**Background**

Sewer operators need to see the inside of buried pipes without sending people in. They want a wheeled, tethered camera crawler with a powered camera lift. One crew lowers it down a manhole, drives it along the pipe and pulls it back by its tether. About 300 are needed a year.

**Goals**

- Work in pipes from 400 mm bore.
- Set the camera axis under power anywhere from 210 to 350 mm above the floor, and hold it there with the power off.
- Turn the view at least 120 degrees from straight ahead, towards any side of the pipe, without ever having to unwind.
- Light the pipe ahead, and show the tether behind with its own light.
- Pull 80 N continuously at 25 m/min or more, and steer on the spot.
- Keep driving when a ridge or the lip of a pipe end comes under the middle of the machine.
- Let the camera head come off on site as a sealed unit.

**Constraints**

- Width: 300 mm at most.
- Length with the camera lowered, tether connection included: 750 mm at most.
- Mass: 17 kg at most.
- Tether: the existing reels carry 120 m of 7 mm cable with two 1.5 mm² power cores and four 0.14 mm² signal cores, fed with 56 V. The crawler may draw 175 W at its own end.
- Recovery: 1,500 N pull on the tether, from level to steeply upward.
- Handling: a hand leaning on the camera with 150 N, straight down, must do no damage.
- Water: IP68 at 10 m depth (1 bar), with grit and rags about. A leak must be reported before it does harm.

---

**Getting into a 400 mm pipe and over its lips**

The pipe sets the cross-section. I give the crawler 150 mm tyres, 70 mm wide and coned outward, 272 mm over their outer edges. In a 400 mm pipe the cones settle on the wall with the pipe's axis 161 mm above the tyres' lowest line. Lowered, the highest point is the lamp module at just under 260 mm. Over its edges the roof stands at about 357 mm, so nearly 100 mm stays free.

Four wheels alone would leave the belly to land on a lip. Three equal 150 mm wheels in one row need centres over 150 mm apart, so more than 450 mm over the tyres. I put a smaller 120 mm wheel in the middle instead, inboard of the large ones so that they can overlap, with axles 102 mm apart, for 354 mm over the tyres. The small tyre hangs 15 mm above the floor and the body 40 mm, so a ridge under the middle axle meets a driven wheel first. Its surface runs at 60/75 of the large wheels' speed, so it scrubs when both touch.

One motor a side drives the middle axle through a 2:1 bevel pair, and five module 1.5 gears carry the torque to both ends. The two motors lie lengthwise, one ahead of the middle axles and one behind, which keeps the body slim. Each 60 W gearmotor gives 2.1 N m at 136 rpm, so 4.2 N m at 68 rpm after the bevels. I count on 3.5 N m after losses: 2 × 3.5 / 0.075 = 93 N of pull, at π × 0.15 × 68 = 32 m/min.

Turning on the spot takes more. At 15.9 kg and a friction of 0.6, the tyres resist with 156 × 0.6 × 0.102 = 9.5 N m. The treads' middles are 181 mm apart, so each side must push 53 N, or 4.0 N m at the axle. That is above the continuous rating but well under the 7 N m peak.

**Raising the camera and keeping it level**

A plain swinging arm would tip the camera by the 62 degrees it travels, and a levelling motor would add a sealed drive. A parallelogram does it with two passive links. With pivots 243 mm apart the camera axis moves from 186 to 385 mm. Lowered, the arm lies over the body and the head reaches out ahead of the wheels.

I estimate 3.0 kg for head, carrier and lamps, and 1.1 kg for the arm. Lowered, they need 3.0 × 9.81 × 0.242 + 1.1 × 9.81 × 0.12 = 8.4 N m. Two 125 N gas springs act there on a 30 mm lever and give 7.6 N m, so the motor mostly fights friction.

To hold without power I choose a single-start worm rather than spur gears and a brake. Its lead angle is atan(1.5/21) = 4.1 degrees, under the usual friction angle. The 22 mm gearmotor gives 1.4 N m at 40 rpm. Through 24:1 at about 40% efficiency that makes 13 N m, against 12 rated, at 10 degrees a second.

A hand's 150 N is the hard case. Raised, its lever is 89 mm, so 13.4 N m, and the drive holds. Lowered, it is 36 N m. A tolerance ring under the worm wheel therefore slips at 22 N m, which limits the tooth force to 22 / 0.018 = 1.2 kN. The lift then sinks until the carrier rests on a rubber valve cap.

**A view that never unwinds**

Pan and tilt on a cable loop would need an end stop in both axes. I let the whole head roll endlessly about the pipe's direction, and swing the camera 135 degrees each way in its fork. Together they reach any side. A slip ring in the neck carries the roll, and a smaller one in the left trunnion carries the swing.

The roll motor gives 0.33 × 62/18 = 1.1 N m at 45 degrees a second, the swing motor 0.35 × 40/20 = 0.7 N m at 39. If the 1.5 kg head sits 20 mm off its axis, that takes 0.3 N m, and the rest is left for seal drag. Both output gears slip on tolerance rings, at 1.4 and 0.8 N m, so a knock spares the small gearboxes.

The head turns in two ball bearings 27 mm apart. The hand's 150 N at the swing axis loads them with 570 and 420 N before the head's own weight, against static ratings of 1,040 and 1,460 N.

**Metal and water**

At 300 a year I mill body, arm, carrier and fork from 6061 billet. They need machined seal faces anyway, and casting tools would serve few pieces. The motor well is 76 mm deep, so its corners get an 8.5 mm radius for a stout cutter. Each side's bearing seats and idler holes are finished in one set-up, because the gear mesh depends on them. Round parts are turned. Rails and links are laser-cut from 3 mm 316 sheet. Only the tyres need moulds.

Grit kills shaft seals, so the axles are 420 steel with induction-hardened, ground tracks. A 10 bar seal faces the water, a plain one faces the gas fill, and an acetal washer stands outside. The lid's roof is 3 mm thick over a 49 mm span: 0.75 × 0.1 × (49/3)² = 20 MPa at 1 bar. Under the O-ring groove of its service cap 1.85 mm is left in places, or 53 MPa by the same sum.

Motors, worm set, bevels, bearings, seals, gas springs, slip rings, cameras and connector inserts are bought.

**Tether, wires and heat**

The tether's aramid is potted in a plug shell, which a nut draws onto a hinged swivel, so the contacts carry no pull. The wires go on through the hollow left pivot and the fork's ear into the body. A pull that rises at about 67 degrees is the worst for the fork's screws. It tips the fork about the top edge of its plate on a 53.3 mm lever: 1,500 × 53.3 / 61.4 = 1,302 N on each lower M4 screw, or 148 MPa. The right screws stand 13 mm outside their ear, and each bends about 18 mm of the plate's height. At 5 mm thick that would be 1,302 × 13 / 75 = 226 MPa, too much for 316, so the plate is 7 mm thick, for 115 MPa.

The wheel motors take 2 × 36 × 1.7 W and everything else 24 × 1.6 W. That is 161 W, about 173 W with converter losses. The tether's 2.8 ohm leaves 45 V. Turning on the spot would take up to 210 W, so the motor board caps its intake at 133 W. At peak torque that leaves the motors 133 × 161 / 173 / (2 × 3.4) = 18 of their 36 V, so they run at under half speed. Below 44 V the current limit drops as well.

A 5.6 mm cable crosses the lift joint in a loop that folds to 19 mm radius. It must be bought rated for 17 mm in motion.

**Putting it together**

Axles, gears and covers go in from the sides. The motors drop in from above and slide into mesh before dowels fix them. Tail, front block with its skid, boards and lid follow. The arm slides into the right rail, then the left side and the carrier close it. The head is built apart and plugs in, held by one coin-slot screw; wheels and tether come last. A screwed cap in the lid opens onto the programming pads.

**Against the brief**

- 400 mm bore: met. The lowered camera sits 25 mm above the pipe's axis there.
- Width 272 mm: met. Length 687 mm at the camera's widest swing: met.
- Mass: my budget was 13.5 kg and the pieces come to about 15.9. The 17 kg limit is met.
- Camera height 186 to 385 mm: met on a flat floor. In a 400 mm pipe the tyres ride 39 mm above the invert, so there it starts at 225 mm: the buyer must say which floor counts. Holding without power: met by the lead angle; creep under vibration to be tested.
- View 135 degrees each way, endless roll: met.
- Light ahead, lit rear view: provided; picture to be tested.
- Pull 93 N and 32 m/min, or 27 m/min where the tyres run on their cones in a 400 mm pipe: met by the drives, if the motor board's heat allows it continuously. Grip needs a friction of 80 / 156 = 0.51, which slime may not give: to be tested.
- Steering: within peak torque, so only in short turns. Grip isn't shown: at a friction of 0.6 a side can push only 78 × 0.6 = 47 N of the 53. How the tyres share it between driving and sliding sideways must be worked out.
- Ridge under the middle: met by 25 mm at the middle axle. With 86 mm tyres there, the body would hang lower than the tyres from about 25 to 36 mm ahead of the axle and behind it. The 120 mm tyres close these gaps: √(35² + 36²) = 50 mm of radius reaches the belly's level there, and the grooves of their tread still leave 0.86 × 60 = 52 mm. A lip that meets a groove of the large tyres is still to be tested: where it meets one of the small tyres' too, the body hangs lowest from about 38 to 48 mm, so the grooves must become shallower.
- Removable head: met. Its socket vents the arm's sealed room, which needs fresh gas afterwards.
- 175 W: not shown yet. At rated pull I reckon 173 W, but on estimated converter losses; these must be measured, and the cap lowered to suit. In short peaks, such as turning on the spot, the motor board's cap of 133 W leaves 175 − 133 = 42 W for the rest, which takes 41 by the same estimate, and such turns are slower.
- 1,500 N: the metal I checked holds, with 115 MPa in the fork's plate against a yield of 205 for 316, and 148 in its screws against at least 210 for A4; the potting is to be tested. A dead lift stays up, so the fork carries the swivel 49 mm behind the body: at 19 mm the raised arm's foot would stop the tether at about 60 degrees. The arm's rear corner lies 84 mm above the swivel and 4 mm behind it, so at the swivel's own stop of 75 degrees the plug passes it by 84 × cos 75° − 4 × sin 75° − 12 = 6 mm.
- 150 N hand: the head's bearings hold. The clutch limits the worm wheel's load to 1.2 kN, but the bending stress in its teeth must still be worked out. When the clutch slips, the foot shaft's flats press the rails with about 200 MPa, close to the yield of 316. The slip torque scatters, so the rails must be thicker there, and then tested. Standing free with the camera lowered, the crawler tips over its front wheels at 156 × 0.102 / 0.18 = 88 N or less, and at about 38 degrees the head would strike the floor. An aluminium skid on the front block catches it first. It reaches 130 mm ahead of the front axle, and its round tip lands at 27 degrees: 14 × cos 27° + 124 × sin 27° + 6 = 75 mm, the axle's height. The head is then still about 40 mm up. Even with the weight 30 mm ahead of the middle and 40 mm above the axles, 156 × 0.150 = 23 N m hold the crawler there against the hand's 150 × 0.106 = 16. The knock of landing is to be tested. At a friction of 0.6 the wheels climb 75 × (1 − cos 62°) = 40 mm at most, and the skid passes 55 mm above the floor.
- 10 m of water, with grit and rags: to be tested. Each of the three gas-filled rooms has a pressure sensor for the leak warning; the fill pressure and alarm level that warn in time are still to be set.
- 300 a year: suits the chosen processes; not costed.

The weak spot I trust least is the motor board. I estimate its converter at 146 °C of an allowed 150 in 45 °C air. A board must be measured on the bench, in such air and at rated pull, before the series is built, and given a heat path into the body if it runs hotter.

design.py (build123d, millimetres) builds the pieces and their assembly, and ends with product, the parts list, where each made piece names the folder of its shop programs. Its other words: bodies: what moves as one, the first standing still; joins: how the copies of a body hold; joints: a tree, each at 0 in the pose drawn; stops: copies that meet at the end of a range; loops: pins that close a linkage; couples: gears, screws, belts and cables; rolls: how it runs on the floor; order: each copy with the way it comes from, and how far; show: about six seconds of the product at work; along: threaded on before the wire is fixed; yearly: how many are made in a year; spec: the ratings, loads, sizes and flows of such a product; drives: what moves each axis; tools: tool points with their payload; harnesses: wires and cables with their ends, holds and runs, cut to length; tolerances: datums, sizes and fits that matter, by piece. Part 1 of 5:

FILE: design.py
"""Tethered six-wheel sewer camera crawler: sealed tractor, powered parallelogram lift, roll-and-swing zoom head, lamp module."""
from functools import cache
from math import acos, atan2, copysign, cos, degrees, dist, hypot, pi, radians, sin, sqrt, tan

from build123d import *


# ---------------------------------------------------------------- standards
PITCH = {2: 0.4, 2.5: 0.45, 3: 0.5, 4: 0.7, 5: 0.8, 6: 1, 8: 1.25}  # ISO 261 coarse
FINE = 1  # pitch of all plugs, rings and glands
RELIEF_W, RELIEF_DEPTH = 1.6, 0.75  # thread relief before a shoulder
CLEARANCE = {2: 2.4, 2.5: 2.9, 3: 3.4, 4: 4.5, 5: 5.5, 6: 6.6}  # ISO 273 medium
CAP_HEAD = {2: (3.8, 1.5), 2.5: (4.5, 2), 3: (5.5, 2.5), 4: (7, 3), 5: (8.5, 4), 6: (10, 5)}  # ISO 4762: head, key
BUTTON_HEAD = {3: 5.7, 4: 7.6, 5: 9.5}  # ISO 7380
SMALL_KEY = {2: 1.3, 2.5: 1.5, 3: 2, 4: 2.5, 5: 3, 6: 4}  # ISO 7380 and ISO 10642
SUNK_HEAD = 2.24  # ISO 10642: head over thread diameter
GROOVE = {1: (1.4, 0.75), 1.5: (2.1, 1.15), 2: (2.7, 1.5)}  # O-ring cord: groove width, depth
RING_LEAD, RING_EDGE = 20, 0.2  # ISO 3601-2 lead-in for an O-ring: its angle, and the radius of its edges
PLAY = 0.06  # running and slip fits, off the shaft's diameter
TIGHT = 0.04  # press fits, on the shaft's diameter
N7 = 0.02  # seats of needle cups and m6 pins, under their diameter
BEARING_SEAT = 0.01  # seats of pressed ball bearings, under their diameter: more would close their play
BOND = 0.02  # seats for retaining compound, over their diameter
SEAL_LAND = 0.1  # a bore that an O-ring turns in, over the shaft's diameter
DOWEL_SLIP, DOWEL_POSITION = 0.02, 0.02  # a pair of locating pins: holes of the piece that comes off, over their diameter; zone of all their holes
HULL_THREAD, HULL_PLUG_LENGTH = 14, 6.5  # screwed plugs and pins that pass the hull, each with an O-ring in its thread's relief
SPANNER_D = 3  # holes for a pin spanner
HULL_SEAL_D = HULL_THREAD - 2 * RELIEF_DEPTH + 2 * GROOVE[1.5][1]
PRESSURE_ANGLE = 20
BOARD_T = 1.6

# ---------------------------------------------------------------- tractor: origin on the middle axle, x forward, y left
AXLE_HEIGHT = 75
GEAR_MODULE, GEAR_TEETH, GEAR_BACKLASH = 1.5, 34, 0.1
GEAR_STEP = GEAR_MODULE * GEAR_TEETH
AXLE_X = [0, 2 * GEAR_STEP, -2 * GEAR_STEP]
IDLER_X = [GEAR_STEP, -GEAR_STEP]
BODY_REAR, BODY_FRONT, BODY_HALF, BODY_BOTTOM, BODY_TOP = -160, 147, 40, -35, 45
BAY_REAR, BAY_FRONT, BAY_HALF, BAY_CORNER, LEDGE_Z = -153, 141, 27.5, 8.5, 22  # board bay
WELL_HALF, WELL_FLOOR = 21, -23  # motor well
GEAR_ROOM_R, GEAR_ROOM_Y, COVER_SEAL_R = 28.5, 30, 31.3
GEAR_Y, GEAR_HOLE_D = (31, 39.5), 9
GEAR_HOLES = [(15.5 * cos(radians(a)), 15.5 * sin(radians(a))) for a in range(30, 360, 60)]  # they lighten the gears and hold grease
AXLE_D, AXLE_DRIVE, AXLE_SHOULDER, AXLE_END, AXLE_COLLAR = 12, (11.5, 8.5, 1.6), 57, 66, 17.5  # double D: diameter, flats, corners
AXLE_LEAD, NECK_LEAD = (1.5, 25), (1.2, 20)  # length and angle of the cones that start under the seals' free lips and lead them onto their tracks
TRACK_HRC, TRACK_SKIN = 55, 1  # those tracks are induction hardened so deep, then ground
AXLE_BEARING, COVER_BEARING = (12, 24, 6), (15, 24, 5)  # 6901, and a 6802 that clears the seals' track; tight on the axle, sliding in H7 seats
AXLE_SEAL, GAS_SEAL, SEAL_WEB = (15, 25, 6), (15, 21, 3), (48.7, 49.5)  # back to back on a web, greased between: against water, against the gas fill
AXLE_TRACK = AXLE_SEAL[0] - PLAY  # DIN 3760, h11; its end is the wheel's shoulder: 56 mm2, 107 MPa under the screw's 6 kN
INNER_BEARING_Y, OUTER_BEARING_Y = 24, 40.5
AXLE_KEY, KEY_SEAT, KEY_WAY = (4, 8), 3.5, 7.8  # DIN 6885 A 4 x 4 x 8; seat floor and hub keyway from the axis
GEAR_KEY_Y, BEVEL_KEY_Y = sum(GEAR_Y) / 2, 17
COVER_HALF, COVER_Y, COVER_BOSS_D, COVER_BOSS_Y = 137, 45, 32, 55.5
COVER_SCREW_Z = 29
PRY_SLOTS = [(s * COVER_HALF, 20) for s in (1, -1)]
COVER_SCREWS = [((k - 2.5) * GEAR_STEP, s * COVER_SCREW_Z) for k in range(6) for s in (1, -1)]
IDLER_PIN, IDLER_PIN_Y, NEEDLE_BEARING = (8, 20), 23, (8, 12, 8)  # ISO 8734, HK0808
BEVEL_MODULE, BEVEL_TEETH, BEVEL_FACE = 1.25, (15, 30), 7
BEVEL_BACK, BEVEL_SET = (31.5, 20), 16  # from the cone apex: hub ends of pinion and wheel, the wheel's set screw
PINION_BEARING, PINION_BEARING_X = (12, 21, 5), 21.5  # 6801 right behind the teeth
MOTOR_X, MOTOR_Y, BRACKET_X = 35, 3, 26
DRIVE_MOTOR = dict(d=35, length=94, pilot=19, shaft=8, flat=1, reach=20, circle=28, screw=3, holes=4)
BRACKET_STEP, BRACKET_TOP, BRACKET_END, BRACKET_GAP = 13, 18, 57, 13  # its two flanges run back beside the gearbox, so far from the motor's axis
BRACKET_SCREWS, BRACKET_DOWELS = ([(x, s * 24) for x in row for s in (1, -1)] for row in ((30, 53), (41.5,)))
BRACKET_DOWEL, BRACKET_DOWEL_DEPTH, MESH_TRAVEL = (3, 12), 5, 7  # the dowels fix the mesh, once the pinion has slid into it
BOARD_SIZE, BOARD_X = (80, 54), {"Power": -88, "Motor": 0, "Control": 88}
BOARD_HOLES = [(a * 20, b * 23.7) for a in (1, -1) for b in (1, -1)]
LID_TOP, SPINE_TOP, SPINE_HALF, LID_SPIGOT, LID_ROOF = 49, 55, 28, 43, 52
LID_SCREWS = [(-130 + 41 * k, s * 35.5) for k in range(7) for s in (1, -1)]
SERVICE_AT, SERVICE_D, SERVICE_THREAD = (58, 0), 48, 24
SERVICE_FLANGE, SERVICE_HOLES = 3, [(s * 19, 0) for s in (1, -1)]  # the spanner holes go through the flange, outside the O-ring
VENT_X, VENT_ROOF = 118, 48
WIRE_PORT, WIRE_PORT_D, PORT_SEAL = (0, 23), 24, (28, 2)  # body to front block
BLOCK_SCREWS, BLOCK_DOWELS = [(27, 13), (-27, 13)], [(26, -2), (-26, -2)]

# ---------------------------------------------------------------- wheels: z is the distance from the centre plane
RIBS = 24
WHEEL_R, SMALL_R = 75, 60
TYRE_ROWS = [(66, 72), (69, WHEEL_R), (112, WHEEL_R), (133, 63), (136, 59)]  # z, radius over the ribs
SMALL_ROWS = [(46, 59), (47, SMALL_R), (52, SMALL_R), (63, 52), (64, 50)]
RIM_R, RIM_FLOOR, RIM_FACE, RIM_PILOT = 59, 122.5, 126, 20
RIM_OUTSIDE = [(RIM_R, TYRE_ROWS[0][0]), (RIM_R, 112), (49, RIM_FACE)]
DISC_D, DISC_FACE, DISC_HOLE, DISC_SEAT = 66, 130, 12, 127.5
DISC_SCREWS = [(20 * cos(radians(a)), 20 * sin(radians(a))) for a in (0, 120, 240)]
SPACER_SEAT = 74  # under the wheel screw
SPACER_SOCKET = AXLE_END + 0.4  # its floor clears the axle's end, so the spacer seats on the shoulder alone
SMALL_RIM_D, SMALL_BOSS_D, SMALL_BOSS_Z, CUP_WASHER = 78, 26, 66.5, (19, 4)

# ---------------------------------------------------------------- tail: origin on the swivel axis
TAIL_AT, TAIL_DROOP, TAIL_RISE = (-209, -1), 2, 75  # so far back that the risen plug clears the raised arm
TAIL_FACE = BODY_REAR - TAIL_AT[0]
TAIL_PLATE, TAIL_HALF, TAIL_GAP, TAIL_R = 42, 17, 9, 15
TAIL_EAR, TAIL_WAY_Y, TAIL_WAY_D = 25.5, 16, 6  # the left ear is thicker and drilled: the wires stay inside the metal
SWIVEL_TUBE_D, SWIVEL_TUBE_Y, SWIVEL_SEAL_Y, KNUCKLE_R = 11, (4, 13), 6.4, 11  # hollow left pivot
SWIVEL_PIN_BORE = 8.1  # the right pivot has no seal, and gives the play that two bores from two sides need
TAIL_SCREWS = [(a * 30, z) for a in (1, -1) for z in (-8, 14)]
FEED_D, FEED_LENGTH, FEED_SQUEEZE = 12, 5, 1  # the insert in the rear wall that grips the wires
SWIVEL_BLOCK, SWIVEL_NOSE, SOCKET_D, SOCKET_Z = (15.5, 21), 33, 18, (17, 22.5)  # measured rearward
CUP_ROOM_D, CUP_ROOM_Z, SWIVEL_WAY_D = 14, 9, 6.5  # behind the socket: room for its solder cups, then the wire way
SWIVEL_BUSH, SWIVEL_BUSH_Z = (3.6, SWIVEL_WAY_D, 3), 4.5  # grips the wires, so that the swivel's twist stays off the solder cups
PLUG_KEY, PLUG_KEY_DEPTH, NUT_GRIP, PIN_LENGTH = (22, 19.4, 3.2), 6.5, 5, 4  # the plug's D enters first, then its thread, then the pins
PLUG_THREAD, PLUG_NUT_D, PLUG_D, PLUG_FLANGE, PLUG_END, SLEEVE_LENGTH = 28, 34, 24, 37, 87, 59
SOCKET_INSERT, PLUG_INSERT = (17.5, 15, 3.2), (14.5, 13, 2.2)  # D seats with a floor, which clock both sets of contacts to the plug's D
PLUG_INSERT_Z, POTTING_D, POTTING_END, PLUG_SEAL_Z = (SOCKET_Z[1] + 0.2, 31), 12.5, 76, 24.6
NUT_BANDS = (22, 29, 43)
CONTACTS = [(0, 0), *((4 * cos(radians(a)), 4 * sin(radians(a))) for a in (0, 60, 120, 180, 240))]  # the live side has the socket contacts
TETHER_D, LIFT_CABLE_D, RELIEF_THREAD, GLAND_THREAD, GLAND_LENGTH = 7, 5.6, 12, 10, 19

# ---------------------------------------------------------------- lift base, in the tractor's frame
FOOT, LINK_OFFSET, SPRING_FOOT, RAIL_SCREW, BLOCK_SCREW = (-157, 80), (62, -17), (-131, 62), (-114.5, 59.5), (156.5, 54)
LINK_FOOT = (FOOT[0] + LINK_OFFSET[0], FOOT[1] + LINK_OFFSET[1])
RAIL_Y, PLATE_T, RAIL_BOTTOM, RAIL_TOP, RAIL_NOSE, RAIL_NOSE_Z, RAIL_EAR = 34, 3, 53, 73.5, 166, (37, 76), 11
BLOCK_FRONT, BLOCK_TOP, BLOCK_BOTTOM, BLOCK_SEAT = 172, 80, -28, 164
BLOCK_GLAND, BLOCK_PLUG, BLOCK_VALVE, VALVE_THREAD = (12, 68), (159.5, 11), (159.5, -8), 8
BLOCK_RIM, BLOCK_RECESS = 4.5, 1.5
SKID_TIP, SKID_BOTTOM, SKID_HALF, SKID_FLANGE = 232, -20, 8, (20, -14, 9, 5)  # flange: half width, bottom, top, thickness
SKID_SCREWS = [(s * 14, z) for z in (-8, 3) for s in (1, -1)]
SADDLE_X, SADDLE_HALF, SADDLE_TOP, SADDLE_SEAT = (-137, -89), 25, 67, 64
SADDLE_STEP = (-103, 69)  # higher over the links' pivot
SADDLE_SCREWS = [(RAIL_SCREW[0], 14), (RAIL_SCREW[0], -14)]
RAIL_CLIP, CLIP_SPACER, CLIP_REACH, CLIP_T = (-29, 60.5), 6, 9.5, 0.5
RAIL_STUD, STUD_SLEEVE = (48, 64), 9
LINK_Y, LINK_W, LINK_KNEE, LINK_BUSH = 30.2, 18, 49, (8, 10, 4, 15)  # ISO 3547 bush: bore, outside, length, flange
SPRING_Y, SPRING_D, SPRING_TUBE, SPRING_PIN = 27.5, 12, 77, 6
SLEEVE_PILOT = 2.5  # the lower sleeves enter the saddle

# ---------------------------------------------------------------- arm: origin on the foot pivot, x along the box
ARM_TILT, LIFT_RANGE = 63, 62
ARM_END, ARM_HALF, ARM_FRONT, ARM_BACK, ARM_LID, FOOT_R = 224, 21, 11, 47, 51, 24
ARM_PIVOT, LUG_R, LUG_HALF, PIVOT_BUSH = (242, 23), 12, 10, (12, 14, 4, 18)
SPRING_HEAD, ARM_CLIP = (99, 39), (101, -10)
ARM_BAY, ARM_BAY_HALF, ARM_FLOOR, ARM_SHELF = (26, 218), 12, 15, 19
ARM_LID_SCREWS = [(-15 + 46 * k, s * 17) for k in range(6) for s in (1, -1)]
WORM_MODULE, WORM_TEETH, WORM_D, WORM_HALF, WORM_BACKLASH = 1.5, 24, 21, 11, 0.15
WORM_Z, WORM_LEAD = (WORM_D + WORM_MODULE * WORM_TEETH) / 2, pi * WORM_MODULE  # a lead angle under 5 degrees, so the lift holds without power
WORM_BEARING, WORM_SHOULDER, WORM_PLUG_THREAD, WORM_PLUG_SEAT = (8, 22, 7), 13, 26, -19.5  # 708 A, face to face
WORM_PLUG_HOLES, WORM_PLUG_HOLE_DEPTH = [(s * 10.5, 0) for s in (1, -1)], 2  # spanner holes, over the bearing's shoulder, where the plug is thickest
WORM_SEAT = (-WORM_SHOULDER - WORM_BEARING[2], 26)
WORM_KEY, WORM_KEY_SEAT, WORM_KEY_WAY = (2, 10), 2.8, 5  # DIN 6885 A 2 x 2 x 10
WHEEL_ROOM, WHEEL_HALF, WHEEL_HUB, FOOT_SPIGOT = 40, 6, 14.8, 15
FOOT_BUSH, FOOT_FLATS, FOOT_SEAL_Y = (14, 16, 12, 22), 8, 18.5
LIFT_CLUTCH = (18, 20)  # seat and width of the tolerance ring under the worm wheel: overloaded, the lift sinks onto the fill valve's rubber cap
FOOT_COVER_Y, FOOT_BOSS_D, FOOT_BOSS_Y, FOOT_SCREWS = 23.5, 30, 32.8, [(19.5, 15), (-19.5, 15)]
FOOT_GLAND_D, FOOT_LEAD = WHEEL_ROOM + 2 * GROOVE[1.5][1], 1  # the bore that a foot cover's O-ring enters on its spigot, and the length of its lead-in
FOOT_RIB, ARM_SCALLOP = (26, 35, 1.2), 156
LIFT_MOTOR = dict(d=22, length=72, pilot=12, shaft=6, flat=1, reach=15, circle=17, screw=2, holes=4)
LIFT_MOTOR_X, LIFT_BRACKET_X, LIFT_LEDGE, LIFT_BRACKET_SCREWS = 53, 50, 38, [(46.5, 9.4), (46.5, -9.4)]
COUPLING_X, COUPLING_D, COUPLING_SCREWS = (28, 48), 12, (32.5, 41)
LIFT_BOARD_SIZE, LIFT_BOARD_AT, LIFT_BOARD_HOLES = (60, 22), (168, 22), [(18, 7), (-25.5, -7)]
WIRE_BUSH = (2.7, 7, 4)  # grips the wires on each side of the upper pivot
INLET_X, INLET_HALF, INLET_FACE, INLET_HOLE, INLET_GLAND_Z = (190, 220), 11, -4, 204.5, 3.5
INLET_SCREWS = [(x, s * 8) for x in (194, 215) for s in (1, -1)]

# ---------------------------------------------------------------- carrier and lamp module: origin on the upper pivot
CARRIER_REAR, CARRIER_FRONT, CARRIER_HALF, CARRIER_BOTTOM, CARRIER_TOP, CARRIER_DECK = -15, 83, 29, -22, 36, 43
CARRIER_SIDE = [(CARRIER_REAR, CARRIER_DECK), (CARRIER_REAR, -12, 14), (4.6, CARRIER_BOTTOM, 6), (CARRIER_FRONT, CARRIER_BOTTOM, 2),
                (CARRIER_FRONT, CARRIER_TOP, 2), (41, CARRIER_TOP, 7), (33, CARRIER_DECK)]
HEAD_AT, SPIGOT_D, SPIGOT_LENGTH = (88, 4), 40, 36
HEAD_Z, NECK_SHOULDER = HEAD_AT[1], CARRIER_FRONT - HEAD_AT[0]
NECK_FLANGE = NECK_SHOULDER + 3.5
FINGER_GRIP, GRIP_BLEND = (53, 75, -2, 30, 5), 1.5
CHEEK_Y, PIVOT_THREAD, PIVOT_SEAT, HOLLOW_SEAT, PIVOT_TIP, PIVOT_SEAL_Y = 11.2, HULL_THREAD, 26.5, 18.5, 4, 5.7
SIDE_COVER_X, SIDE_COVER_Y, SIDE_COVER_TOP, WIRE_ROOM, WIRE_ROOM_Y = 46, 26.5, 33, (-8.5, 36, -8.5, 24, 8.5), 20  # left side
WIRE_HOLE, SIDE_COVER_SCREWS = (26, HEAD_Z), [(-10, 27), (41, 27), (41, -16), (9, -16)]
CARRIER_VALVE, LOCK_X, LOCK_PLATE, LOCK_PLATE_T, LOCK_THREAD_LENGTH = (31, 3), 61, 34, 2, 11.5
LOCK_HEAD, LOCK_FLOOR = CARRIER_TOP + 0.5, 16.5  # the head stands clear; floor of the hole in the spigot
LOCK_SHANK, LOCK_SEAL_Z = (10, 5.5), -3.2
CLOCK_PIN, CLOCK_PIN_R, CLOCK_PIN_DEPTH = (3, 12), 23.5, 6.5  # it finds the slot in the neck's flange before the contacts meet
HEAD_INSERT, HEAD_WAY_D, HEAD_SOCKET_X, HEAD_PLUG_X = (32, 28, 8.5), 26, (-46, -42), (-35.5, -32)  # the head's connector, in D seats; x from the head's origin
LOCK_SCREWS = [(LOCK_X + a * 13, b * 13) for a in (1, -1) for b in (1, -1)]
DECK_SEAL_AT, DECK_SEAL, DECK_HOLE, DECK_HOLE_D, DECK_SCREWS = (9, 0), (40, 1.5), (21.5, 0), 12, [(9, 13), (9, -13)]
LAMP_REAR, LAMP_FRONT, LAMP_HALF, LAMP_SPLIT, LAMP_TOP, LAMP_Z, LAMP_Y = -31, 44, 43, 46, 75, 60, 25
LAMP_PLAN = [(LAMP_REAR, -24, 8), (-12, -LAMP_HALF, 8), (LAMP_FRONT, -LAMP_HALF, 4), (LAMP_FRONT, LAMP_HALF, 4), (-12, LAMP_HALF, 8), (LAMP_REAR, 24, 8)]
LAMP_BEVEL = 13
LAMP_ROOM = [(-22, -20, 6), (-9, -33, 6), (35, -33, 4.5), (35, 33, 4.5), (-9, 33, 6), (-22, 20, 6)]
LAMP_SCREWS = [(x, s * 39) for x in (-6, 28) for s in (1, -1)]
LAMP_BOARD_X, LAMP_BOARD_SIZE, LAMP_BOARD_HOLES, LAMP_LENS = 27, (61, 20), [(17.5, 0), (-17.5, 0)], (10, 6)
REAR_CAMERA_X, REAR_CAMERA_SIZE, REAR_CAMERA_SCREWS = -10, 14, [(-10, 10), (-10, -10)]
REAR_Y = 12  # the rear lamp stands so far to the left and the rear camera to the right, each behind a glass of its own
REAR_BOARD_X, REAR_BOARD_SIZE, REAR_LED, REAR_PAD = -14, (21, 23), (0, 1.5), 6  # the board lies on a pad so high, behind its LED
REAR_BOARD_HOLES = [(s * 7.7, REAR_LED[1]) for s in (1, -1)]
PORT_WALL, PORT_SEAT, PORT_RING, GLASS_T, LAMP_THREAD, LENS_THREAD = 9, 8, 5.3, 1.5, 20, 34  # window stack

# ---------------------------------------------------------------- head: origin on the roll axis, in the neck
HEAD_ROLL, SWING_RANGE = -6, 135
FORK_REAR, FORK_THROAT, FORK_HALF, FORK_CORNER_D, FORK_GAP, FORK_SIDE = 18, 58, 36, 94, 25, 33
SWING_X, CAP_X, CAP_D, CHEEK_R, CHEEK_REAR, CHEEK_FACE, CHEEK_ROOM, CHEEK_BEVEL = 109, 73, 39, 25, 23, 42, 39.5, 6
CHEEK_SCREWS, CHEEK_SCREW_SEAT, CAP_HOLES = [(57, 28.5), (57, -28.5), (32, 11)], 35.5, [(3.5, 14.5), (-3.5, -14.5)]
CHEEK_BOSS, HEAD_VALVE, HEAD_VALVE_SEAT = (47, 4), (44, -17), 40.5  # on the left cheek
COLLAR_REAR, COLLAR_D, COLLAR_NOSE, COLLAR_NOSE_D, GUARD_D, GUARD_REAR = 6, 64, -1, 30, 56, 2
COLLAR_SEAL_D, COLLAR_SHOULDER, COLLAR_END, COLLAR_SCREW_TIP = 62, 28, 30, 24
COLLAR_LEAD, FORK_LEAD = 0.5, 0.8  # lengths of the lead-ins that take the collar's O-ring onto the collar, then into the fork
COLLAR_SCREWS = [(24.6, 19), (24.6, -19)]  # each side, under the cheek covers and outside the collar's seal
NECK_SEALS, ROLL_SEAL, ROLL_SEAL_X = (-14, -9.6), (20, 25, 2.2), 0.4  # the neck's rings never cross the lock screw's hole
ROLL_SEAL_SQUEEZE = 0.3  # of the O-ring behind its glide ring
NECK_BEARING, ROLL_BEARING, ROLL_BEARING_X = (17, 26, 5), (12, 21, 5), (4, 31)  # 6803 and 6801: 450 and 610 N under a hand, of 1460 and 1040 N static
SNAP_GROOVE = 1.3  # width, for the SW 17 snap ring behind the 6803
ROLL_MODULE, ROLL_TEETH, ROLL_GEAR_X, ROLL_GEAR_SEAT, FINE_BACKLASH = 0.5, (18, 62), 11.5, 16, 0.05
ROLL_MOTOR_R = ROLL_MODULE * sum(ROLL_TEETH) / 2
HUB_X, HUB_D, HUB_END, HUB_LIP_D, ROLL_MOTOR_X = (16.5, 21.5), 57, 38.2, 19, 19
HUB_SCREWS = [(23 * cos(radians(a)), 23 * sin(radians(a))) for a in (90, 210, 330)]
HEAD_MOTOR = dict(d=16, length=35, pilot=6, shaft=3, flat=0.5, reach=7.5, circle=12, screw=2, holes=2)
CLUTCH_W, CLUTCH_WAVE, SWING_GEAR_SEAT, SWING_FLANGE_Y = 3, 0.75, 12, 34.8  # tolerance rings under both output gears slip at a knock
TRUNNION_FLANGE, STOP_R, STOP_PIN, STOP_PIN_Y = 6.8, 12, (3, 8), 26.6  # the right trunnion's lug meets the pin a degree past each end of the swing
PINION_PILOT = 2  # hole for the pinions' broach
SLIP_RING_X, SLIP_RING_D, SLIP_RING_SCREWS = (-17.5, 8.5), 12.5, [(9.5, 0), (-9.5, 0)]
SWING_RING_D, SWING_RING_Y, SWING_ROTOR, STAY_Y, STAY_SCREW = 6.5, (21, 33.5), (4.4, 3.4), (34.3, 35.3), (13.5, 0)  # slip ring in the left trunnion
SWING_MODULE, SWING_TEETH, SWING_GEAR_Y, HEAD_GEAR_W, SWING_MOTOR_ANGLE, SWING_MOTOR_Y = 0.8, (20, 50, 40), 33.6, 4, 160, 30.2
SWING_MOTOR_R = SWING_MODULE * sum(SWING_TEETH[:2]) / 2
SWING_MOTOR_AT = (CAP_X + SWING_MOTOR_R * cos(radians(SWING_MOTOR_ANGLE)), SWING_MOTOR_R * sin(radians(SWING_MOTOR_ANGLE)))
SWING_BEARING, TRUNNION_SEAL_Y, TRUNNION_DRIVE, TRUNNION_TIP, TRUNNION_SEAT = (12, 18, 4), 26.6, (11, 8, 1.6), 21, 35.6  # 6701
CAP_STEM = 31.5  # O-rings under the caps' stems and the right trunnion shut off their screw holes
STEM_BOSS_D, IDLER_SKIRT = 10.2, 1  # the swing idler's skirt sits over this boss until its axle comes
HEAD_BOARD_SIZE, HEAD_BOARD_X, HEAD_BOARD_HOLES, BOARD_RELIEF = (42, 38), 78, [(17.5, 15.5), (-17.5, -15.5)], 1.8

# ---------------------------------------------------------------- camera: origin on the swing axis
BARREL_D, BARREL_HALF, BARREL_REAR, BARREL_FRONT, BEZEL_FRONT, LENS_RING_D = 70, 24, -43, 16, 39, 42
CAMERA_ROOM = [(20, -13, 5), (20, 13, 5), (12, 28, 5), (-12, 28, 5), (-20, 13, 5), (-20, -13, 5), (-12, -28, 5), (12, -28, 5)]
BEZEL_SCREWS = [(a * 19.5, b * 23) for a in (1, -1) for b in (1, -1)]
LEDS, LED_BOARD_HOLES, LED_BOARD_X, LED_LENS = [(a * 7.5, b * 24.5) for a in (1, -1) for b in (1, -1)], [(0, 24), (0, -24)], 29.3, (8, 6)
LED_GLASS_D, LED_SEAT_D, FACE_PLATE_T = 12.7, 13, 2  # each LED's collimator lies dry behind a glass, which the face plate holds on its O-ring
BEZEL_FACE, BEZEL_EDGE, FACE_PLATE_HALF = BEZEL_FRONT - FACE_PLATE_T, 1, 32  # chamfer and plate stand back so as to pass the fork's throat
HEAT_PAD_T, HEAT_PAD_GAP = 0.5, 0.4  # free, and squeezed between the LED board and the bezel
HOME_MAGNET, HOME_AT, HOME_DEPTH = (6, 2), (-20, 0), 2.5  # under the head board's Hall switch when the camera looks ahead
ZOOM_X, ZOOM_HALF, ZOOM_HIGH, ZOOM_SCREWS, ZOOM_SOCKET = (-29, 19), 14, 15, [(-14, 0), (6, 0)], (-23, 17)
ZOOM_BRACKET_T, ZOOM_BRACKET_HALF, ZOOM_BRACKET_REAR, ZOOM_BRACKET_DROP, ZOOM_BRACKET_SCREWS = 1.5, 8.5, -20, -27, [(4.5, -23.5), (-4.5, -23.5)]


# ================================================================ sketches and features
AXES = {"x": Vector(1, 0, 0), "y": Vector(0, 1, 0), "z": Vector(0, 0, 1)}
ORIGIN = ((0, 0),)
UP = (Align.CENTER, Align.CENTER, Align.MIN)
DOWN = (Align.CENTER, Align.CENTER, Align.MAX)


def polar(r, angle, centre=(0, 0)):
    return centre[0] + r * cos(radians(angle)), centre[1] + r * sin(radians(angle))


def plane(axis, at):
    """The sketch plane square to an axis; it is drawn in (y, z), (x, z) or (x, y)."""
    return {"x": Plane.YZ.offset(at), "y": Plane.XZ.offset(-at), "z": Plane.XY.offset(at)}[axis]


def seats(axis, at, out, spots=ORIGIN):
    """Places on a face, with z along the axis (out > 0) or against it."""
    face = plane(axis, at)
    return [Plane(face.from_local_coords(spot), face.x_dir, AXES[axis] * copysign(1, out)).location for spot in spots]


def outline(corners):
    """A polygon; a third number rounds that corner."""
    with BuildSketch() as sketch:
        Polygon(*[c[:2] for c in corners], align=None)
        for x, y, radius in (c for c in corners if len(c) > 2):
            fillet(sketch.vertices().sort_by_distance((x, y, 0))[0], radius)
    return sketch.sketch


def oblong(x0, x1, y0, y1, radius=0):
    with BuildSketch() as sketch, Locations(((x0 + x1) / 2, (y0 + y1) / 2)):
        Rectangle(abs(x1 - x0), abs(y1 - y0))
        if radius:
            fillet(sketch.vertices(), radius)
    return sketch.sketch


def discs(d, spots=ORIGIN):
    with BuildSketch() as sketch, Locations(*spots):
        Circle(d / 2)
    return sketch.sketch


def obround(length, width, at=(0, 0), angle=0):
    with BuildSketch() as sketch, Locations(at):
        SlotOverall(length, width, rotation=angle)
    return sketch.sketch


def flatted(d, flats, corner=0, play=0, sides=2):
    """A double D, or with one side a D whose flat is on +x."""
    with BuildSketch() as sketch:
        Circle((d + play) / 2)
        for s in (1, -1)[:sides]:
            add(oblong(s * (flats + play) / 2, s * d, -d, d), mode=Mode.SUBTRACT)
        if corner:
            fillet([v for v in sketch.vertices() if abs(v.Y) > 0.1], corner)
    return sketch.sketch


def shaft_hole(motor):
    """Fits a motor's flatted shaft, with room for retaining compound."""
    r = (motor["shaft"] + PLAY) / 2
    with BuildSketch() as sketch:
        Circle(r)
        add(oblong(motor["flat"] - r, -2 * r, -r, r), mode=Mode.SUBTRACT)
    return sketch.sketch


def hexagon(flats):
    with BuildSketch() as sketch:
        RegularPolygon(flats / 2, 6, major_radius=False)
    return sketch.sketch


def grown(shape, by):
    with BuildSketch() as sketch:
        add(shape)
        offset(amount=by)
    return sketch.sketch


def pad(axis, start, end, *sketches, mode=Mode.ADD):
    for sketch in sketches:
        extrude(plane(axis, start) * sketch, amount=abs(end - start), dir=AXES[axis] * copysign(1, end - start), mode=mode)


def pocket(axis, start, end, *sketches):
    pad(axis, start, end, *sketches, mode=Mode.SUBTRACT)


def bore(axis, start, end, d, spots=ORIGIN, lead=0):
    """Holes from the face at start, with a 45 degree lead-in."""
    with Locations(*seats(axis, start, start - end, spots)):
        Cylinder(d / 2, abs(end - start), align=DOWN, mode=Mode.SUBTRACT)
        if lead:
            Cone(d / 2, d / 2 + lead, lead, align=DOWN, mode=Mode.SUBTRACT)


def tapped(axis, start, end, d, spots=ORIGIN, pitch=None, through=False):
    """Threads at their major diameter; under a blind one the core hole goes on."""
    pitch = pitch or PITCH[d]
    bore(axis, start, end, d, spots)
    if not through:
        bore(axis, start, end + copysign(1.6 * pitch, end - start), d - pitch, spots)


def countersunk(axis, start, end, screw, spots=ORIGIN):
    bore(axis, start, end, CLEARANCE[screw], spots, lead=(SUNK_HEAD * screw - CLEARANCE[screw]) / 2)


def counterbored(axis, start, seat, end, screw, spots=ORIGIN):
    bore(axis, start, end, CLEARANCE[screw], spots)
    bore(axis, start, seat, CAP_HEAD[screw][0] + 0.5, spots)


def plug_seat(axis, at, inward, spots=ORIGIN):
    """The plain mouth of a hull thread, where the plug's O-ring seals."""
    bore(axis, at, at + inward * GROOVE[1.5][0], HULL_SEAL_D, spots, lead=0.3)


def seal_groove(axis, at, inward, line, cord):
    """A face groove for an O-ring that lies along the edge of the sketch."""
    width, depth = GROOVE[cord]
    with BuildSketch() as band:
        add(grown(line, width / 2))
        add(grown(line, -width / 2), mode=Mode.SUBTRACT)
    pocket(axis, at, at + inward * depth, band.sketch)


def turned(profile, axis="z", mode=Mode.ADD, rounded=()):
    """Revolves corners (radius, place along the axis); a third number chamfers that corner. rounded: the corners that an O-ring passes."""
    points = []
    for before, corner, after in zip(profile[-1:] + profile[:-1], profile, profile[1:] + profile[:1]):
        here = Vector(corner[:2])
        points += [here + (Vector(n[:2]) - here).normalized() * corner[2] for n in (before, after)] if len(corner) > 2 else [here]
    corners = [(p.X, p.Y) if axis == "z" else (p.Y, p.X) for p in points]
    section = Plane.XZ * outline([(*c, RING_EDGE) if (p.X, p.Y) in rounded else c for c, p in zip(corners, points)])
    revolve(section.faces(), Axis.Z if axis == "z" else Axis.X, mode=mode)


def tube(inside, outside, z0, z1, edge=0):
    """A ring's profile from its diameters, with its outer edges broken."""
    broken = (edge,) if edge else ()
    return [(inside / 2, z0), (outside / 2, z0, *broken), (outside / 2, z1, *broken), (inside / 2, z1)]


def thread(d, tip, shoulder, relief_w=RELIEF_W):
    """Profile of a fine outside thread, from its tip to the relief at its shoulder."""
    relief = shoulder + copysign(relief_w, tip - shoulder)
    return [(d / 2, tip, 0.6), (d / 2, relief), (d / 2 - RELIEF_DEPTH, relief), (d / 2 - RELIEF_DEPTH, shoulder)]


def ring_groove(d, at, cord, land=0):
    """Profile of an O-ring groove in a shaft that runs in a bore of d; the ring's own bore may be wider by land."""
    width, depth = GROOVE[cord]
    top, root = (d - PLAY) / 2, (d + land) / 2 - depth
    return [(top, at - width / 2), (root, at - width / 2), (root, at + width / 2), (top, at + width / 2)]


def lead_in(d, end, length, angle):
    """Profile of the cone at the end of a seal's track; with a negative length, at the mouth of a bore."""
    return [(d / 2, end - length), (d / 2 - length * tan(radians(angle)), end)]


def ring_bore(axis, start, end, d, lead):
    """The bore that an O-ring enters, from the face at start."""
    floor, rim, cone = abs(end - start), d / 2 + lead, lead_in(d, 0, -lead, RING_LEAD)
    with BuildPart(mode=Mode.PRIVATE) as room:
        turned([(0, floor), (d / 2, floor), *cone, (rim, 0), (rim, -lead), (0, -lead)], rounded=cone)
    with Locations(*seats(axis, start, end - start)):
        add(room.part, mode=Mode.SUBTRACT)


def clutch_groove(d, at, width=CLUTCH_W):
    """Profile of a tolerance ring's groove in a gear's seat."""
    top = (d - PLAY) / 2
    return [(top, at - width / 2), (d / 2 - CLUTCH_WAVE, at - width / 2), (d / 2 - CLUTCH_WAVE, at + width / 2), (top, at + width / 2)]


def rim_edges(part, axis, at):
    """The outer edges of the flat faces that lie at this place."""
    flat = [f for f in part.faces().filter_by(Axis((0, 0, 0), AXES[axis])) if abs(f.center().dot(AXES[axis]) - at) < 1e-4]
    return [edge for face in flat for edge in face.outer_wire().edges()]


def flank(module, teeth, backlash, shift=0, heights=()):
    """Points (radius, half tooth angle) up an involute flank, from root to tip or at these heights in modules; shift is in mm."""
    pitch_r, thickness = module * teeth / 2, pi * module / 2 - backlash + 2 * shift * tan(radians(PRESSURE_ANGLE))
    base, root, tip = pitch_r * cos(radians(PRESSURE_ANGLE)), pitch_r - 1.25 * module, pitch_r + module
    involute = lambda r: tan(acos(min(base / r, 1))) - acos(min(base / r, 1))
    half = lambda r: degrees(thickness / (2 * pitch_r) + involute(pitch_r) - involute(r))
    radii = [pitch_r + shift + height * module for height in heights] or ([root, base] if base > root + 0.05 else [root]) + [pitch_r, tip]
    return [(r, half(r)) for r in radii]


@cache
def gear_outline(module, teeth, backlash):
    """An involute gear with a tooth on +x."""
    points = flank(module, teeth, backlash)
    with BuildSketch() as sketch:
        with BuildLine():
            for k in range(teeth):
                rising, falling = ([polar(r, 360 * k / teeth + s * a) for r, a in points] for s in (-1, 1))
                for side in (rising, falling):
                    ThreePointArc(*side[-3:])
                    if len(side) > 3:
                        Line(*side[:2])
                Line(rising[-1], falling[-1])
                Line(falling[0], polar(points[0][0], 360 * (k + 1) / teeth - points[0][1]))
        make_face()
    return sketch.sketch


def tip_d(module, teeth):
    return module * (teeth + 2)


def port(at, out, d, spots):
    """A window's seat along x: O-ring, glass and a screwed ring of thread d."""
    bore("x", at, at - out * (PORT_WALL + 1.5), d - 6, spots)
    bore("x", at, at - out * PORT_SEAT, d - FINE, spots)
    tapped("x", at, at - out * (PORT_RING + 1), d, spots, FINE)


def motor_holes(motor):
    first = 45 if motor["holes"] == 4 else 0
    return [polar(motor["circle"] / 2, first + 360 * k / motor["holes"]) for k in range(motor["holes"])]


def about(centre, spots):
    return [(centre[0] + u, centre[1] + v) for u, v in spots]


def on_x(places):
    return [(x, 0) for x in places]


def flipped(spots):
    return [(u, -v) for u, v in spots]


# ================================================================ tractor
def gear_room(radius):
    """Follows the five gears of a side, and passes inside the cover screws."""
    with BuildSketch() as sketch:
        with Locations(*on_x(AXLE_X + IDLER_X)):
            Circle(radius)
        fillet([v for v in sketch.vertices() if abs(v.Y) > 1], hypot(GEAR_STEP / 2, COVER_SCREW_Z) - radius)
    return sketch.sketch


def bay(margin=0):
    return oblong(BAY_REAR - margin, BAY_FRONT + margin, -BAY_HALF - margin, BAY_HALF + margin, BAY_CORNER + margin)


def lid_seal_line():
    return bay(2.7)


@cache
def make_body():
    with BuildPart() as body:
        pad("z", BODY_BOTTOM, BODY_TOP, oblong(BODY_REAR, BODY_FRONT, -BODY_HALF, BODY_HALF, 3))
        pocket("z", BODY_TOP, LEDGE_Z, bay())
        pocket("z", LEDGE_Z, WELL_FLOOR, oblong(BAY_REAR, BAY_FRONT, -WELL_HALF, WELL_HALF, BAY_CORNER))
        pocket("z", WELL_FLOOR, BODY_BOTTOM + 4, *[oblong(s * (MOTOR_X + 3), end, -WELL_HALF, WELL_HALF, BAY_CORNER) for s, end in ((1, BAY_FRONT), (-1, BAY_REAR))])
        seal_groove("z", BODY_TOP, -1, lid_seal_line(), 2)
        tapped("z", BODY_TOP, BODY_TOP - 7, 3, LID_SCREWS)
        tapped("z", LEDGE_Z, LEDGE_Z - 5.5, 2.5, [hole for x in BOARD_X.values() for hole in about((x, 0), BOARD_HOLES)])
        pocket("z", LEDGE_Z, BRACKET_STEP, *[oblong(s * (BRACKET_X - 0.3), s * (BRACKET_END + MESH_TRAVEL + 0.3), -BAY_HALF, BAY_HALF, 3.2) for s in (1, -1)])
        tapped("z", BRACKET_STEP, BRACKET_STEP - 6, 3, [(s * x, y) for x, y in BRACKET_SCREWS for s in (1, -1)])
        bore("z", BRACKET_STEP, BRACKET_STEP - BRACKET_DOWEL_DEPTH - 0.6, BRACKET_DOWEL[0] - N7, [(s * x, y) for x, y in BRACKET_DOWELS for s in (1, -1)])
        for s in (1, -1):
            pocket("y", s * BODY_HALF, s * GEAR_ROOM_Y, gear_room(GEAR_ROOM_R))
            seal_groove("y", s * BODY_HALF, -s, gear_room(COVER_SEAL_R), 2)
            bore("y", s * GEAR_ROOM_Y, s * INNER_BEARING_Y, AXLE_BEARING[1], on_x(AXLE_X), lead=0.5)
            bore("y", s * GEAR_ROOM_Y, s * (INNER_BEARING_Y - 1), 21, on_x(AXLE_X))
            bore("y", s * GEAR_ROOM_Y, s * WELL_HALF, 21)
            bore("y", s * GEAR_ROOM_Y, s * (IDLER_PIN_Y - 0.6), IDLER_PIN[0] - N7, on_x(IDLER_X), lead=0.5)
            tapped("y", s * BODY_HALF, s * (BODY_HALF - 8.2), 4, COVER_SCREWS)
        bore("x", BODY_FRONT, BAY_FRONT, WIRE_PORT_D, [WIRE_PORT], lead=0.5)
        tapped("x", BODY_FRONT, BODY_FRONT - 9.5, 5, BLOCK_SCREWS)
        bore("x", BODY_FRONT, BODY_FRONT - 6, 4, BLOCK_DOWELS, lead=0.3)
        bore("x", BODY_REAR, BODY_REAR + FEED_LENGTH, FEED_D, [(TAIL_WAY_Y, TAIL_AT[1])], lead=0.5)
        bore("x", BODY_REAR, BAY_REAR + BAY_CORNER, 9, [(TAIL_WAY_Y, TAIL_AT[1])])
        tapped("x", BODY_REAR, BODY_REAR + 12.5, 4, about((0, TAIL_AT[1]), TAIL_SCREWS))
    return body.part


@cache
def make_lid():
    with BuildPart() as lid:
        pad("z", BODY_TOP, LID_TOP, oblong(BODY_REAR, BODY_FRONT - 0.2, -BODY_HALF, BODY_HALF, 3))
        pad("z", LID_TOP, SPINE_TOP, oblong(SADDLE_X[0], BAY_FRONT, -SPINE_HALF, SPINE_HALF, 4))
        chamfer(rim_edges(lid, "z", SPINE_TOP), 1)
        pad("z", BODY_TOP, LID_SPIGOT, bay(-0.2))
        chamfer(rim_edges(lid, "z", LID_SPIGOT), 0.5)
        for roof, end in ((VENT_ROOF, BAY_FRONT - 4), (LID_ROOF, VENT_X - LOCK_PLATE / 2)):
            pocket("z", LID_SPIGOT, roof, oblong(RAIL_SCREW[0] + 8, end, -24.5, 24.5, BAY_CORNER))
        tapped("z", SPINE_TOP, VENT_ROOF, HULL_THREAD, on_x([VENT_X]), FINE, through=True)
        plug_seat("z", SPINE_TOP, -1, on_x([VENT_X]))
        tapped("z", SPINE_TOP, SPINE_TOP - 4.8, 2, about((VENT_X - LOCK_X, 0), LOCK_SCREWS))
        pad("z", LID_ROOF, LID_TOP, discs(SERVICE_THREAD + 7, [SERVICE_AT]))
        tapped("z", SPINE_TOP, LID_TOP, SERVICE_THREAD, [SERVICE_AT], FINE, through=True)
        seal_groove("z", SPINE_TOP, -1, discs(31.5, [SERVICE_AT]), 1.5)
        tapped("z", SPINE_TOP, SPINE_TOP - 8.3, 5, SADDLE_SCREWS)
        bore("z", LID_TOP, BODY_TOP, CLEARANCE[3], LID_SCREWS)
    return lid.part


@cache
def make_service_cap():
    """Opens onto the control board's programming pads."""
    with BuildPart() as cap:
        turned([(0, -6), *thread(SERVICE_THREAD, -6, 0), (SERVICE_D / 2, 0), (SERVICE_D / 2, SERVICE_FLANGE, 0.8), (0, SERVICE_FLANGE)])
        bore("z", SERVICE_FLANGE, 0, SPANNER_D, SERVICE_HOLES)
        bore("z", SERVICE_FLANGE, SERVICE_FLANGE - 1, 3)
    return cap.part

@cache
def make_gear_cover():
    with BuildPart() as cover:
        pad("z", BODY_HALF, COVER_Y, oblong(-COVER_HALF, COVER_HALF, BODY_BOTTOM, -BODY_BOTTOM, 6))
        pad("z", COVER_Y, COVER_BOSS_Y, discs(COVER_BOSS_D, on_x(AXLE_X)))
        chamfer(rim_edges(cover, "z", COVER_BOSS_Y), 0.5)
        bore("z", BODY_HALF, OUTER_BEARING_Y + COVER_BEARING[2] + 0.1, COVER_BEARING[1], on_x(AXLE_X), lead=0.5)
        bore("z", BODY_HALF, SEAL_WEB[0], GAS_SEAL[1], on_x(AXLE_X))
        bore("z", COVER_BOSS_Y, SEAL_WEB[1], AXLE_SEAL[1], on_x(AXLE_X), lead=0.5)
        bore("z", *SEAL_WEB, AXLE_SEAL[0] + 1, on_x(AXLE_X))
        pocket("z", BODY_HALF, BODY_HALF + 1.5, *[oblong(x - 3, x + 3, z - 4, z + 4, 2.2) for x, z in PRY_SLOTS])
        bore("z", BODY_HALF, BODY_HALF + 3.5, IDLER_PIN[0] + DOWEL_SLIP, on_x(IDLER_X), lead=0.5)  # the idler pins locate the cover
        countersunk("z", COVER_Y, BODY_HALF, 4, COVER_SCREWS)
    return cover.part


def axle_track():
    """Profile from the outer bearing's seat, a little down to the seals' track, and along it to the wheel's shoulder."""
    step = OUTER_BEARING_Y + COVER_BEARING[2]
    return [(COVER_BEARING[0] / 2, step), (AXLE_TRACK / 2, step + 0.4), *lead_in(AXLE_TRACK, AXLE_SHOULDER, *AXLE_LEAD)]


def axle(inner_end, keys):
    r, seat = AXLE_D / 2, COVER_BEARING[0] / 2
    with BuildPart() as shaft:
        turned([(0, inner_end), (r, inner_end, 0.5), (r, GEAR_Y[1]), (AXLE_COLLAR / 2, GEAR_Y[1]), (AXLE_COLLAR / 2, OUTER_BEARING_Y),
                (seat, OUTER_BEARING_Y), *axle_track(), (0, AXLE_SHOULDER)])
        pad("z", AXLE_SHOULDER, AXLE_END, flatted(*AXLE_DRIVE, -PLAY))
        chamfer(rim_edges(shaft, "z", AXLE_END), 0.4)
        tapped("z", AXLE_END, AXLE_END - 14, 6)
        pocket("y", r, KEY_SEAT, *[obround(AXLE_KEY[1], AXLE_KEY[0], (0, z), 90) for z in keys])
    return shaft.part


@cache
def make_end_axle():
    return axle(INNER_BEARING_Y, [GEAR_KEY_Y])


@cache
def make_middle_axle():
    return axle(10, [GEAR_KEY_Y, BEVEL_KEY_Y])


@cache
def make_axle_gear():
    with BuildPart() as gear:
        pad("z", *GEAR_Y, gear_outline(GEAR_MODULE, GEAR_TEETH, GEAR_BACKLASH))
        bore("z", GEAR_Y[1], GEAR_Y[0], AXLE_D, lead=0.5)
        bore("z", *GEAR_Y, GEAR_HOLE_D, GEAR_HOLES)
        pocket("z", *GEAR_Y, oblong(0, KEY_WAY, -AXLE_KEY[0] / 2, AXLE_KEY[0] / 2))
    return gear.part


@cache
def make_idler_gear():
    with BuildPart() as gear:
        pad("z", *GEAR_Y, gear_outline(GEAR_MODULE, GEAR_TEETH, GEAR_BACKLASH))
        pad("z", GEAR_ROOM_Y + 0.1, BODY_HALF - 0.1, discs(18))
        bore("z", BODY_HALF - 0.1, GEAR_ROOM_Y, NEEDLE_BEARING[1] - N7, lead=0.5)
        bore("z", *GEAR_Y, GEAR_HOLE_D, GEAR_HOLES)
    return gear.part


@cache
def make_motor_bracket():
    half = WELL_HALF - 0.2
    with BuildPart() as bracket:
        pad("x", BRACKET_X, MOTOR_X, oblong(-half, half, -BRACKET_TOP, BRACKET_STEP))
        pad("z", BRACKET_STEP, BRACKET_TOP, oblong(BRACKET_X, BRACKET_END, 0.2 - BAY_HALF, BAY_HALF - 0.2, 3.5))
        pocket("z", BRACKET_STEP, BRACKET_TOP, oblong(MOTOR_X, BRACKET_END, MOTOR_Y - BRACKET_GAP, MOTOR_Y + BRACKET_GAP))
        pad("x", BRACKET_X, PINION_BEARING_X, oblong(MOTOR_Y - 14, MOTOR_Y + 14, -14, 14, 4))
        bore("x", PINION_BEARING_X, PINION_BEARING_X + PINION_BEARING[2], PINION_BEARING[1] + BOND, [(MOTOR_Y, 0)], lead=0.4)
        bore("x", MOTOR_X, PINION_BEARING_X, DRIVE_MOTOR["pilot"], [(MOTOR_Y, 0)])
        bore("x", MOTOR_X, PINION_BEARING_X, CLEARANCE[3], about((MOTOR_Y, 0), motor_holes(DRIVE_MOTOR)))
        bore("z", BRACKET_TOP, BRACKET_STEP, CLEARANCE[3], BRACKET_SCREWS)
        bore("z", BRACKET_TOP, BRACKET_STEP, BRACKET_DOWEL[0] + DOWEL_SLIP, BRACKET_DOWELS, lead=0.3)
    return bracket.part


# ================================================================ wheels
def tread(radius):
    """The tyre's section: round-topped ribs with round-bottomed grooves."""
    step = 360 / RIBS
    with BuildSketch() as sketch:
        with BuildLine():
            for k in range(RIBS):
                at = lambda height, part: polar(radius * height, step * (k + part))
                ThreePointArc(at(0.95, -0.32), at(1, 0), at(0.95, 0.32))
                Line(at(0.95, 0.32), at(0.885, 0.37))
                ThreePointArc(at(0.885, 0.37), at(0.86, 0.5), at(0.885, 0.63))
                Line(at(0.885, 0.63), at(0.95, 0.68))
        make_face()
    return sketch.sketch


@cache
def make_tyre():
    inner, outer = TYRE_ROWS[0][0], TYRE_ROWS[-1][0]
    with BuildPart() as tyre:
        loft([plane("z", z) * tread(r) for z, r in TYRE_ROWS], ruled=True)
        turned([(0, inner), *RIM_OUTSIDE, (DISC_D / 2 + 0.2, RIM_FACE), (DISC_D / 2 + 0.5, DISC_FACE), (47, outer), (0, outer)], mode=Mode.SUBTRACT)
    return tyre.part


@cache
def make_rim():
    with BuildPart() as rim:
        turned([(RIM_R - 2, TYRE_ROWS[0][0], 0.5), *RIM_OUTSIDE, (RIM_PILOT / 2, RIM_FACE), (RIM_PILOT / 2, RIM_FLOOR, 0.5), (48.5, RIM_FLOOR), (RIM_R - 2, 111)])
        bore("z", RIM_FACE, RIM_FLOOR, CLEARANCE[5], DISC_SCREWS)
    return rim.part


@cache
def make_wheel_spacer():
    pilot, flange = (RIM_PILOT - PLAY) / 2, RIM_FLOOR - 9
    with BuildPart() as spacer:
        turned([(0, AXLE_SHOULDER), (12, AXLE_SHOULDER, 0.5), (12, flange, 3), (25.5, flange, 0.5), (25.5, RIM_FLOOR, 0.5), (pilot, RIM_FLOOR),
                (pilot, RIM_FACE + 1.5, 0.5), (0, RIM_FACE + 1.5)])
        bore("z", RIM_FACE + 1.5, SPACER_SEAT, DISC_HOLE)
        bore("z", SPACER_SEAT, AXLE_SHOULDER, CLEARANCE[6])
        pocket("z", AXLE_SHOULDER, SPACER_SOCKET, flatted(*AXLE_DRIVE))
        tapped("z", RIM_FLOOR, flange, 5, DISC_SCREWS, through=True)
    return spacer.part


@cache
def make_hub_disc():
    with BuildPart() as disc:
        turned([(RIM_PILOT / 2, RIM_FACE, 0.3), (DISC_D / 2, RIM_FACE), (DISC_D / 2, DISC_FACE, 0.5), (DISC_HOLE / 2, DISC_FACE, 0.5),
                (DISC_HOLE / 2, RIM_FACE + 2), (RIM_PILOT / 2, RIM_FACE + 2)])
        bore("z", DISC_FACE, RIM_FACE, CLEARANCE[5], DISC_SCREWS)
        bore("z", DISC_FACE, DISC_SEAT, 10.5, DISC_SCREWS)
    return disc.part


@cache
def make_small_tyre():
    with BuildPart() as tyre:
        loft([plane("z", z) * tread(r) for z, r in SMALL_ROWS], ruled=True)
        bore("z", SMALL_ROWS[-1][0], SMALL_ROWS[0][0], SMALL_RIM_D)
    return tyre.part


@cache
def make_small_rim():
    inner, outer, skirt = SMALL_ROWS[0][0], SMALL_ROWS[-1][0], COVER_BOSS_D / 2 + 1
    with BuildPart() as rim:
        turned([(skirt, inner, 0.5), (SMALL_RIM_D / 2, inner), (SMALL_RIM_D / 2, outer), (SMALL_BOSS_D / 2, outer), (SMALL_BOSS_D / 2, SMALL_BOSS_Z, 1),
                (0, SMALL_BOSS_Z), (0, AXLE_SHOULDER), (skirt, AXLE_SHOULDER)])
        pocket("z", AXLE_SHOULDER, SMALL_BOSS_Z, flatted(*AXLE_DRIVE))
    return rim.part


@cache
def make_cup_washer():
    d, t = CUP_WASHER
    with BuildPart() as washer:
        turned([(0, 0), (d / 2, 0), (d / 2, t, 1.5), (0, t)])
        countersunk("z", t, 0, 6)
    return washer.part


@cache
def make_grit_washer():
    with BuildPart() as washer:
        turned(tube(AXLE_SEAL[0] - 0.2, 30, COVER_BOSS_Y + 0.2, AXLE_SHOULDER))  # the axle's cone keeps it off the cover
    return washer.part


# ================================================================ tail
@cache
def make_tail_fork():
    stop = TAIL_R * sin(radians(TAIL_RISE)) - SWIVEL_BLOCK[0] * cos(radians(TAIL_RISE))  # the swivel block's edge lands here
    with BuildPart() as fork:
        pad("x", TAIL_PLATE, TAIL_FACE, oblong(-35, 35, -TAIL_R, 21, 5))
        for s, face in ((1, TAIL_EAR), (-1, TAIL_HALF)):
            pad("y", s * TAIL_GAP, s * face, outline([(-TAIL_R, -TAIL_R), (TAIL_PLATE, -TAIL_R), (TAIL_PLATE, 21), (stop, 21), (stop, TAIL_R), (-TAIL_R, TAIL_R, TAIL_R)]))
        tapped("y", -TAIL_HALF, -TAIL_GAP, 10, pitch=FINE, through=True)
        bore("y", TAIL_EAR, SWIVEL_TUBE_Y[1], HULL_THREAD - FINE)
        bore("y", SWIVEL_TUBE_Y[1], TAIL_GAP, SWIVEL_TUBE_D, lead=0.4)
        tapped("y", TAIL_EAR, TAIL_EAR - HULL_PLUG_LENGTH - 1.5, HULL_THREAD, pitch=FINE)
        plug_seat("y", TAIL_EAR, -1)
        bore("x", TAIL_FACE, 0, TAIL_WAY_D, [(TAIL_WAY_Y, 0)], lead=0.5)
        seal_groove("x", TAIL_FACE, -1, discs(17.5, [(TAIL_WAY_Y, 0)]), 1.5)
        bore("x", TAIL_FACE, TAIL_PLATE, CLEARANCE[4], TAIL_SCREWS)
    return fork.part


def swivel_blank():
    with BuildPart() as blank:
        turned([(0, SWIVEL_NOSE), *thread(PLUG_THREAD, SWIVEL_NOSE, SWIVEL_BLOCK[1]), (0, SWIVEL_BLOCK[1])])
        pad("z", *SWIVEL_BLOCK, oblong(-TAIL_R, TAIL_R, -TAIL_HALF, TAIL_HALF, 1.5))
        pad("y", 0.2 - TAIL_GAP, TAIL_GAP - 0.2, oblong(-KNUCKLE_R, KNUCKLE_R, 0, SWIVEL_BLOCK[0]), discs(2 * KNUCKLE_R))
        bore("z", SWIVEL_NOSE, SWIVEL_NOSE - PLUG_KEY_DEPTH, SOCKET_D + 1)
        bore("z", SWIVEL_NOSE - PLUG_KEY_DEPTH, SOCKET_Z[1], SOCKET_D, lead=0.5)
        bore("z", SOCKET_Z[1], CUP_ROOM_Z, CUP_ROOM_D)
        bore("z", CUP_ROOM_Z, 0, SWIVEL_WAY_D, lead=1.5)
    return blank.part


@cache
def make_swivel():
    """z points rearward along the plug, x up."""
    half = TAIL_GAP - 0.2
    with BuildPart() as swivel:
        add(swivel_blank())
        pocket("z", SWIVEL_NOSE, SWIVEL_NOSE - PLUG_KEY_DEPTH, flatted(*PLUG_KEY, sides=1))
        pocket("z", *SOCKET_Z, flatted(*SOCKET_INSERT, sides=1))
        bore("y", half, SWIVEL_TUBE_Y[0] - 0.2, SWIVEL_TUBE_D, lead=0.6)  # both the left pivot's bearing and its seal's bore
        bore("y", half, -2.5, 8.5)
        bore("y", -half, -4.4, SWIVEL_PIN_BORE, lead=0.3)
    return swivel.part


@cache
def make_swivel_tube():
    """The left pivot, which takes the wires from the swivel into the fork's ear."""
    r, seat, (tip, floor) = (SWIVEL_TUBE_D - PLAY) / 2, (SWIVEL_TUBE_D + TIGHT) / 2, SWIVEL_TUBE_Y
    with BuildPart() as pivot:
        turned([(3.5, tip, 0.8), (r, tip, 0.4), *ring_groove(SWIVEL_TUBE_D, SWIVEL_SEAL_Y, 1), (r, TAIL_GAP), (seat, TAIL_GAP + 0.3), (seat, floor),
                (6.35, floor), (6.35, floor + 0.8), (3.5, floor + 0.8, 1.2)])
    return pivot.part


@cache
def make_swivel_pin():
    r, length = (8 - PLAY) / 2, TAIL_HALF - TAIL_GAP
    with BuildPart() as pin:
        turned([(0, -12), (r, -12, 0.5), (r, -length), (5, -length, 0.6), (5, 0, 0.6), (0, 0)])
        pocket("z", 0, -1.5, obround(7, 2.2))
    return pin.part
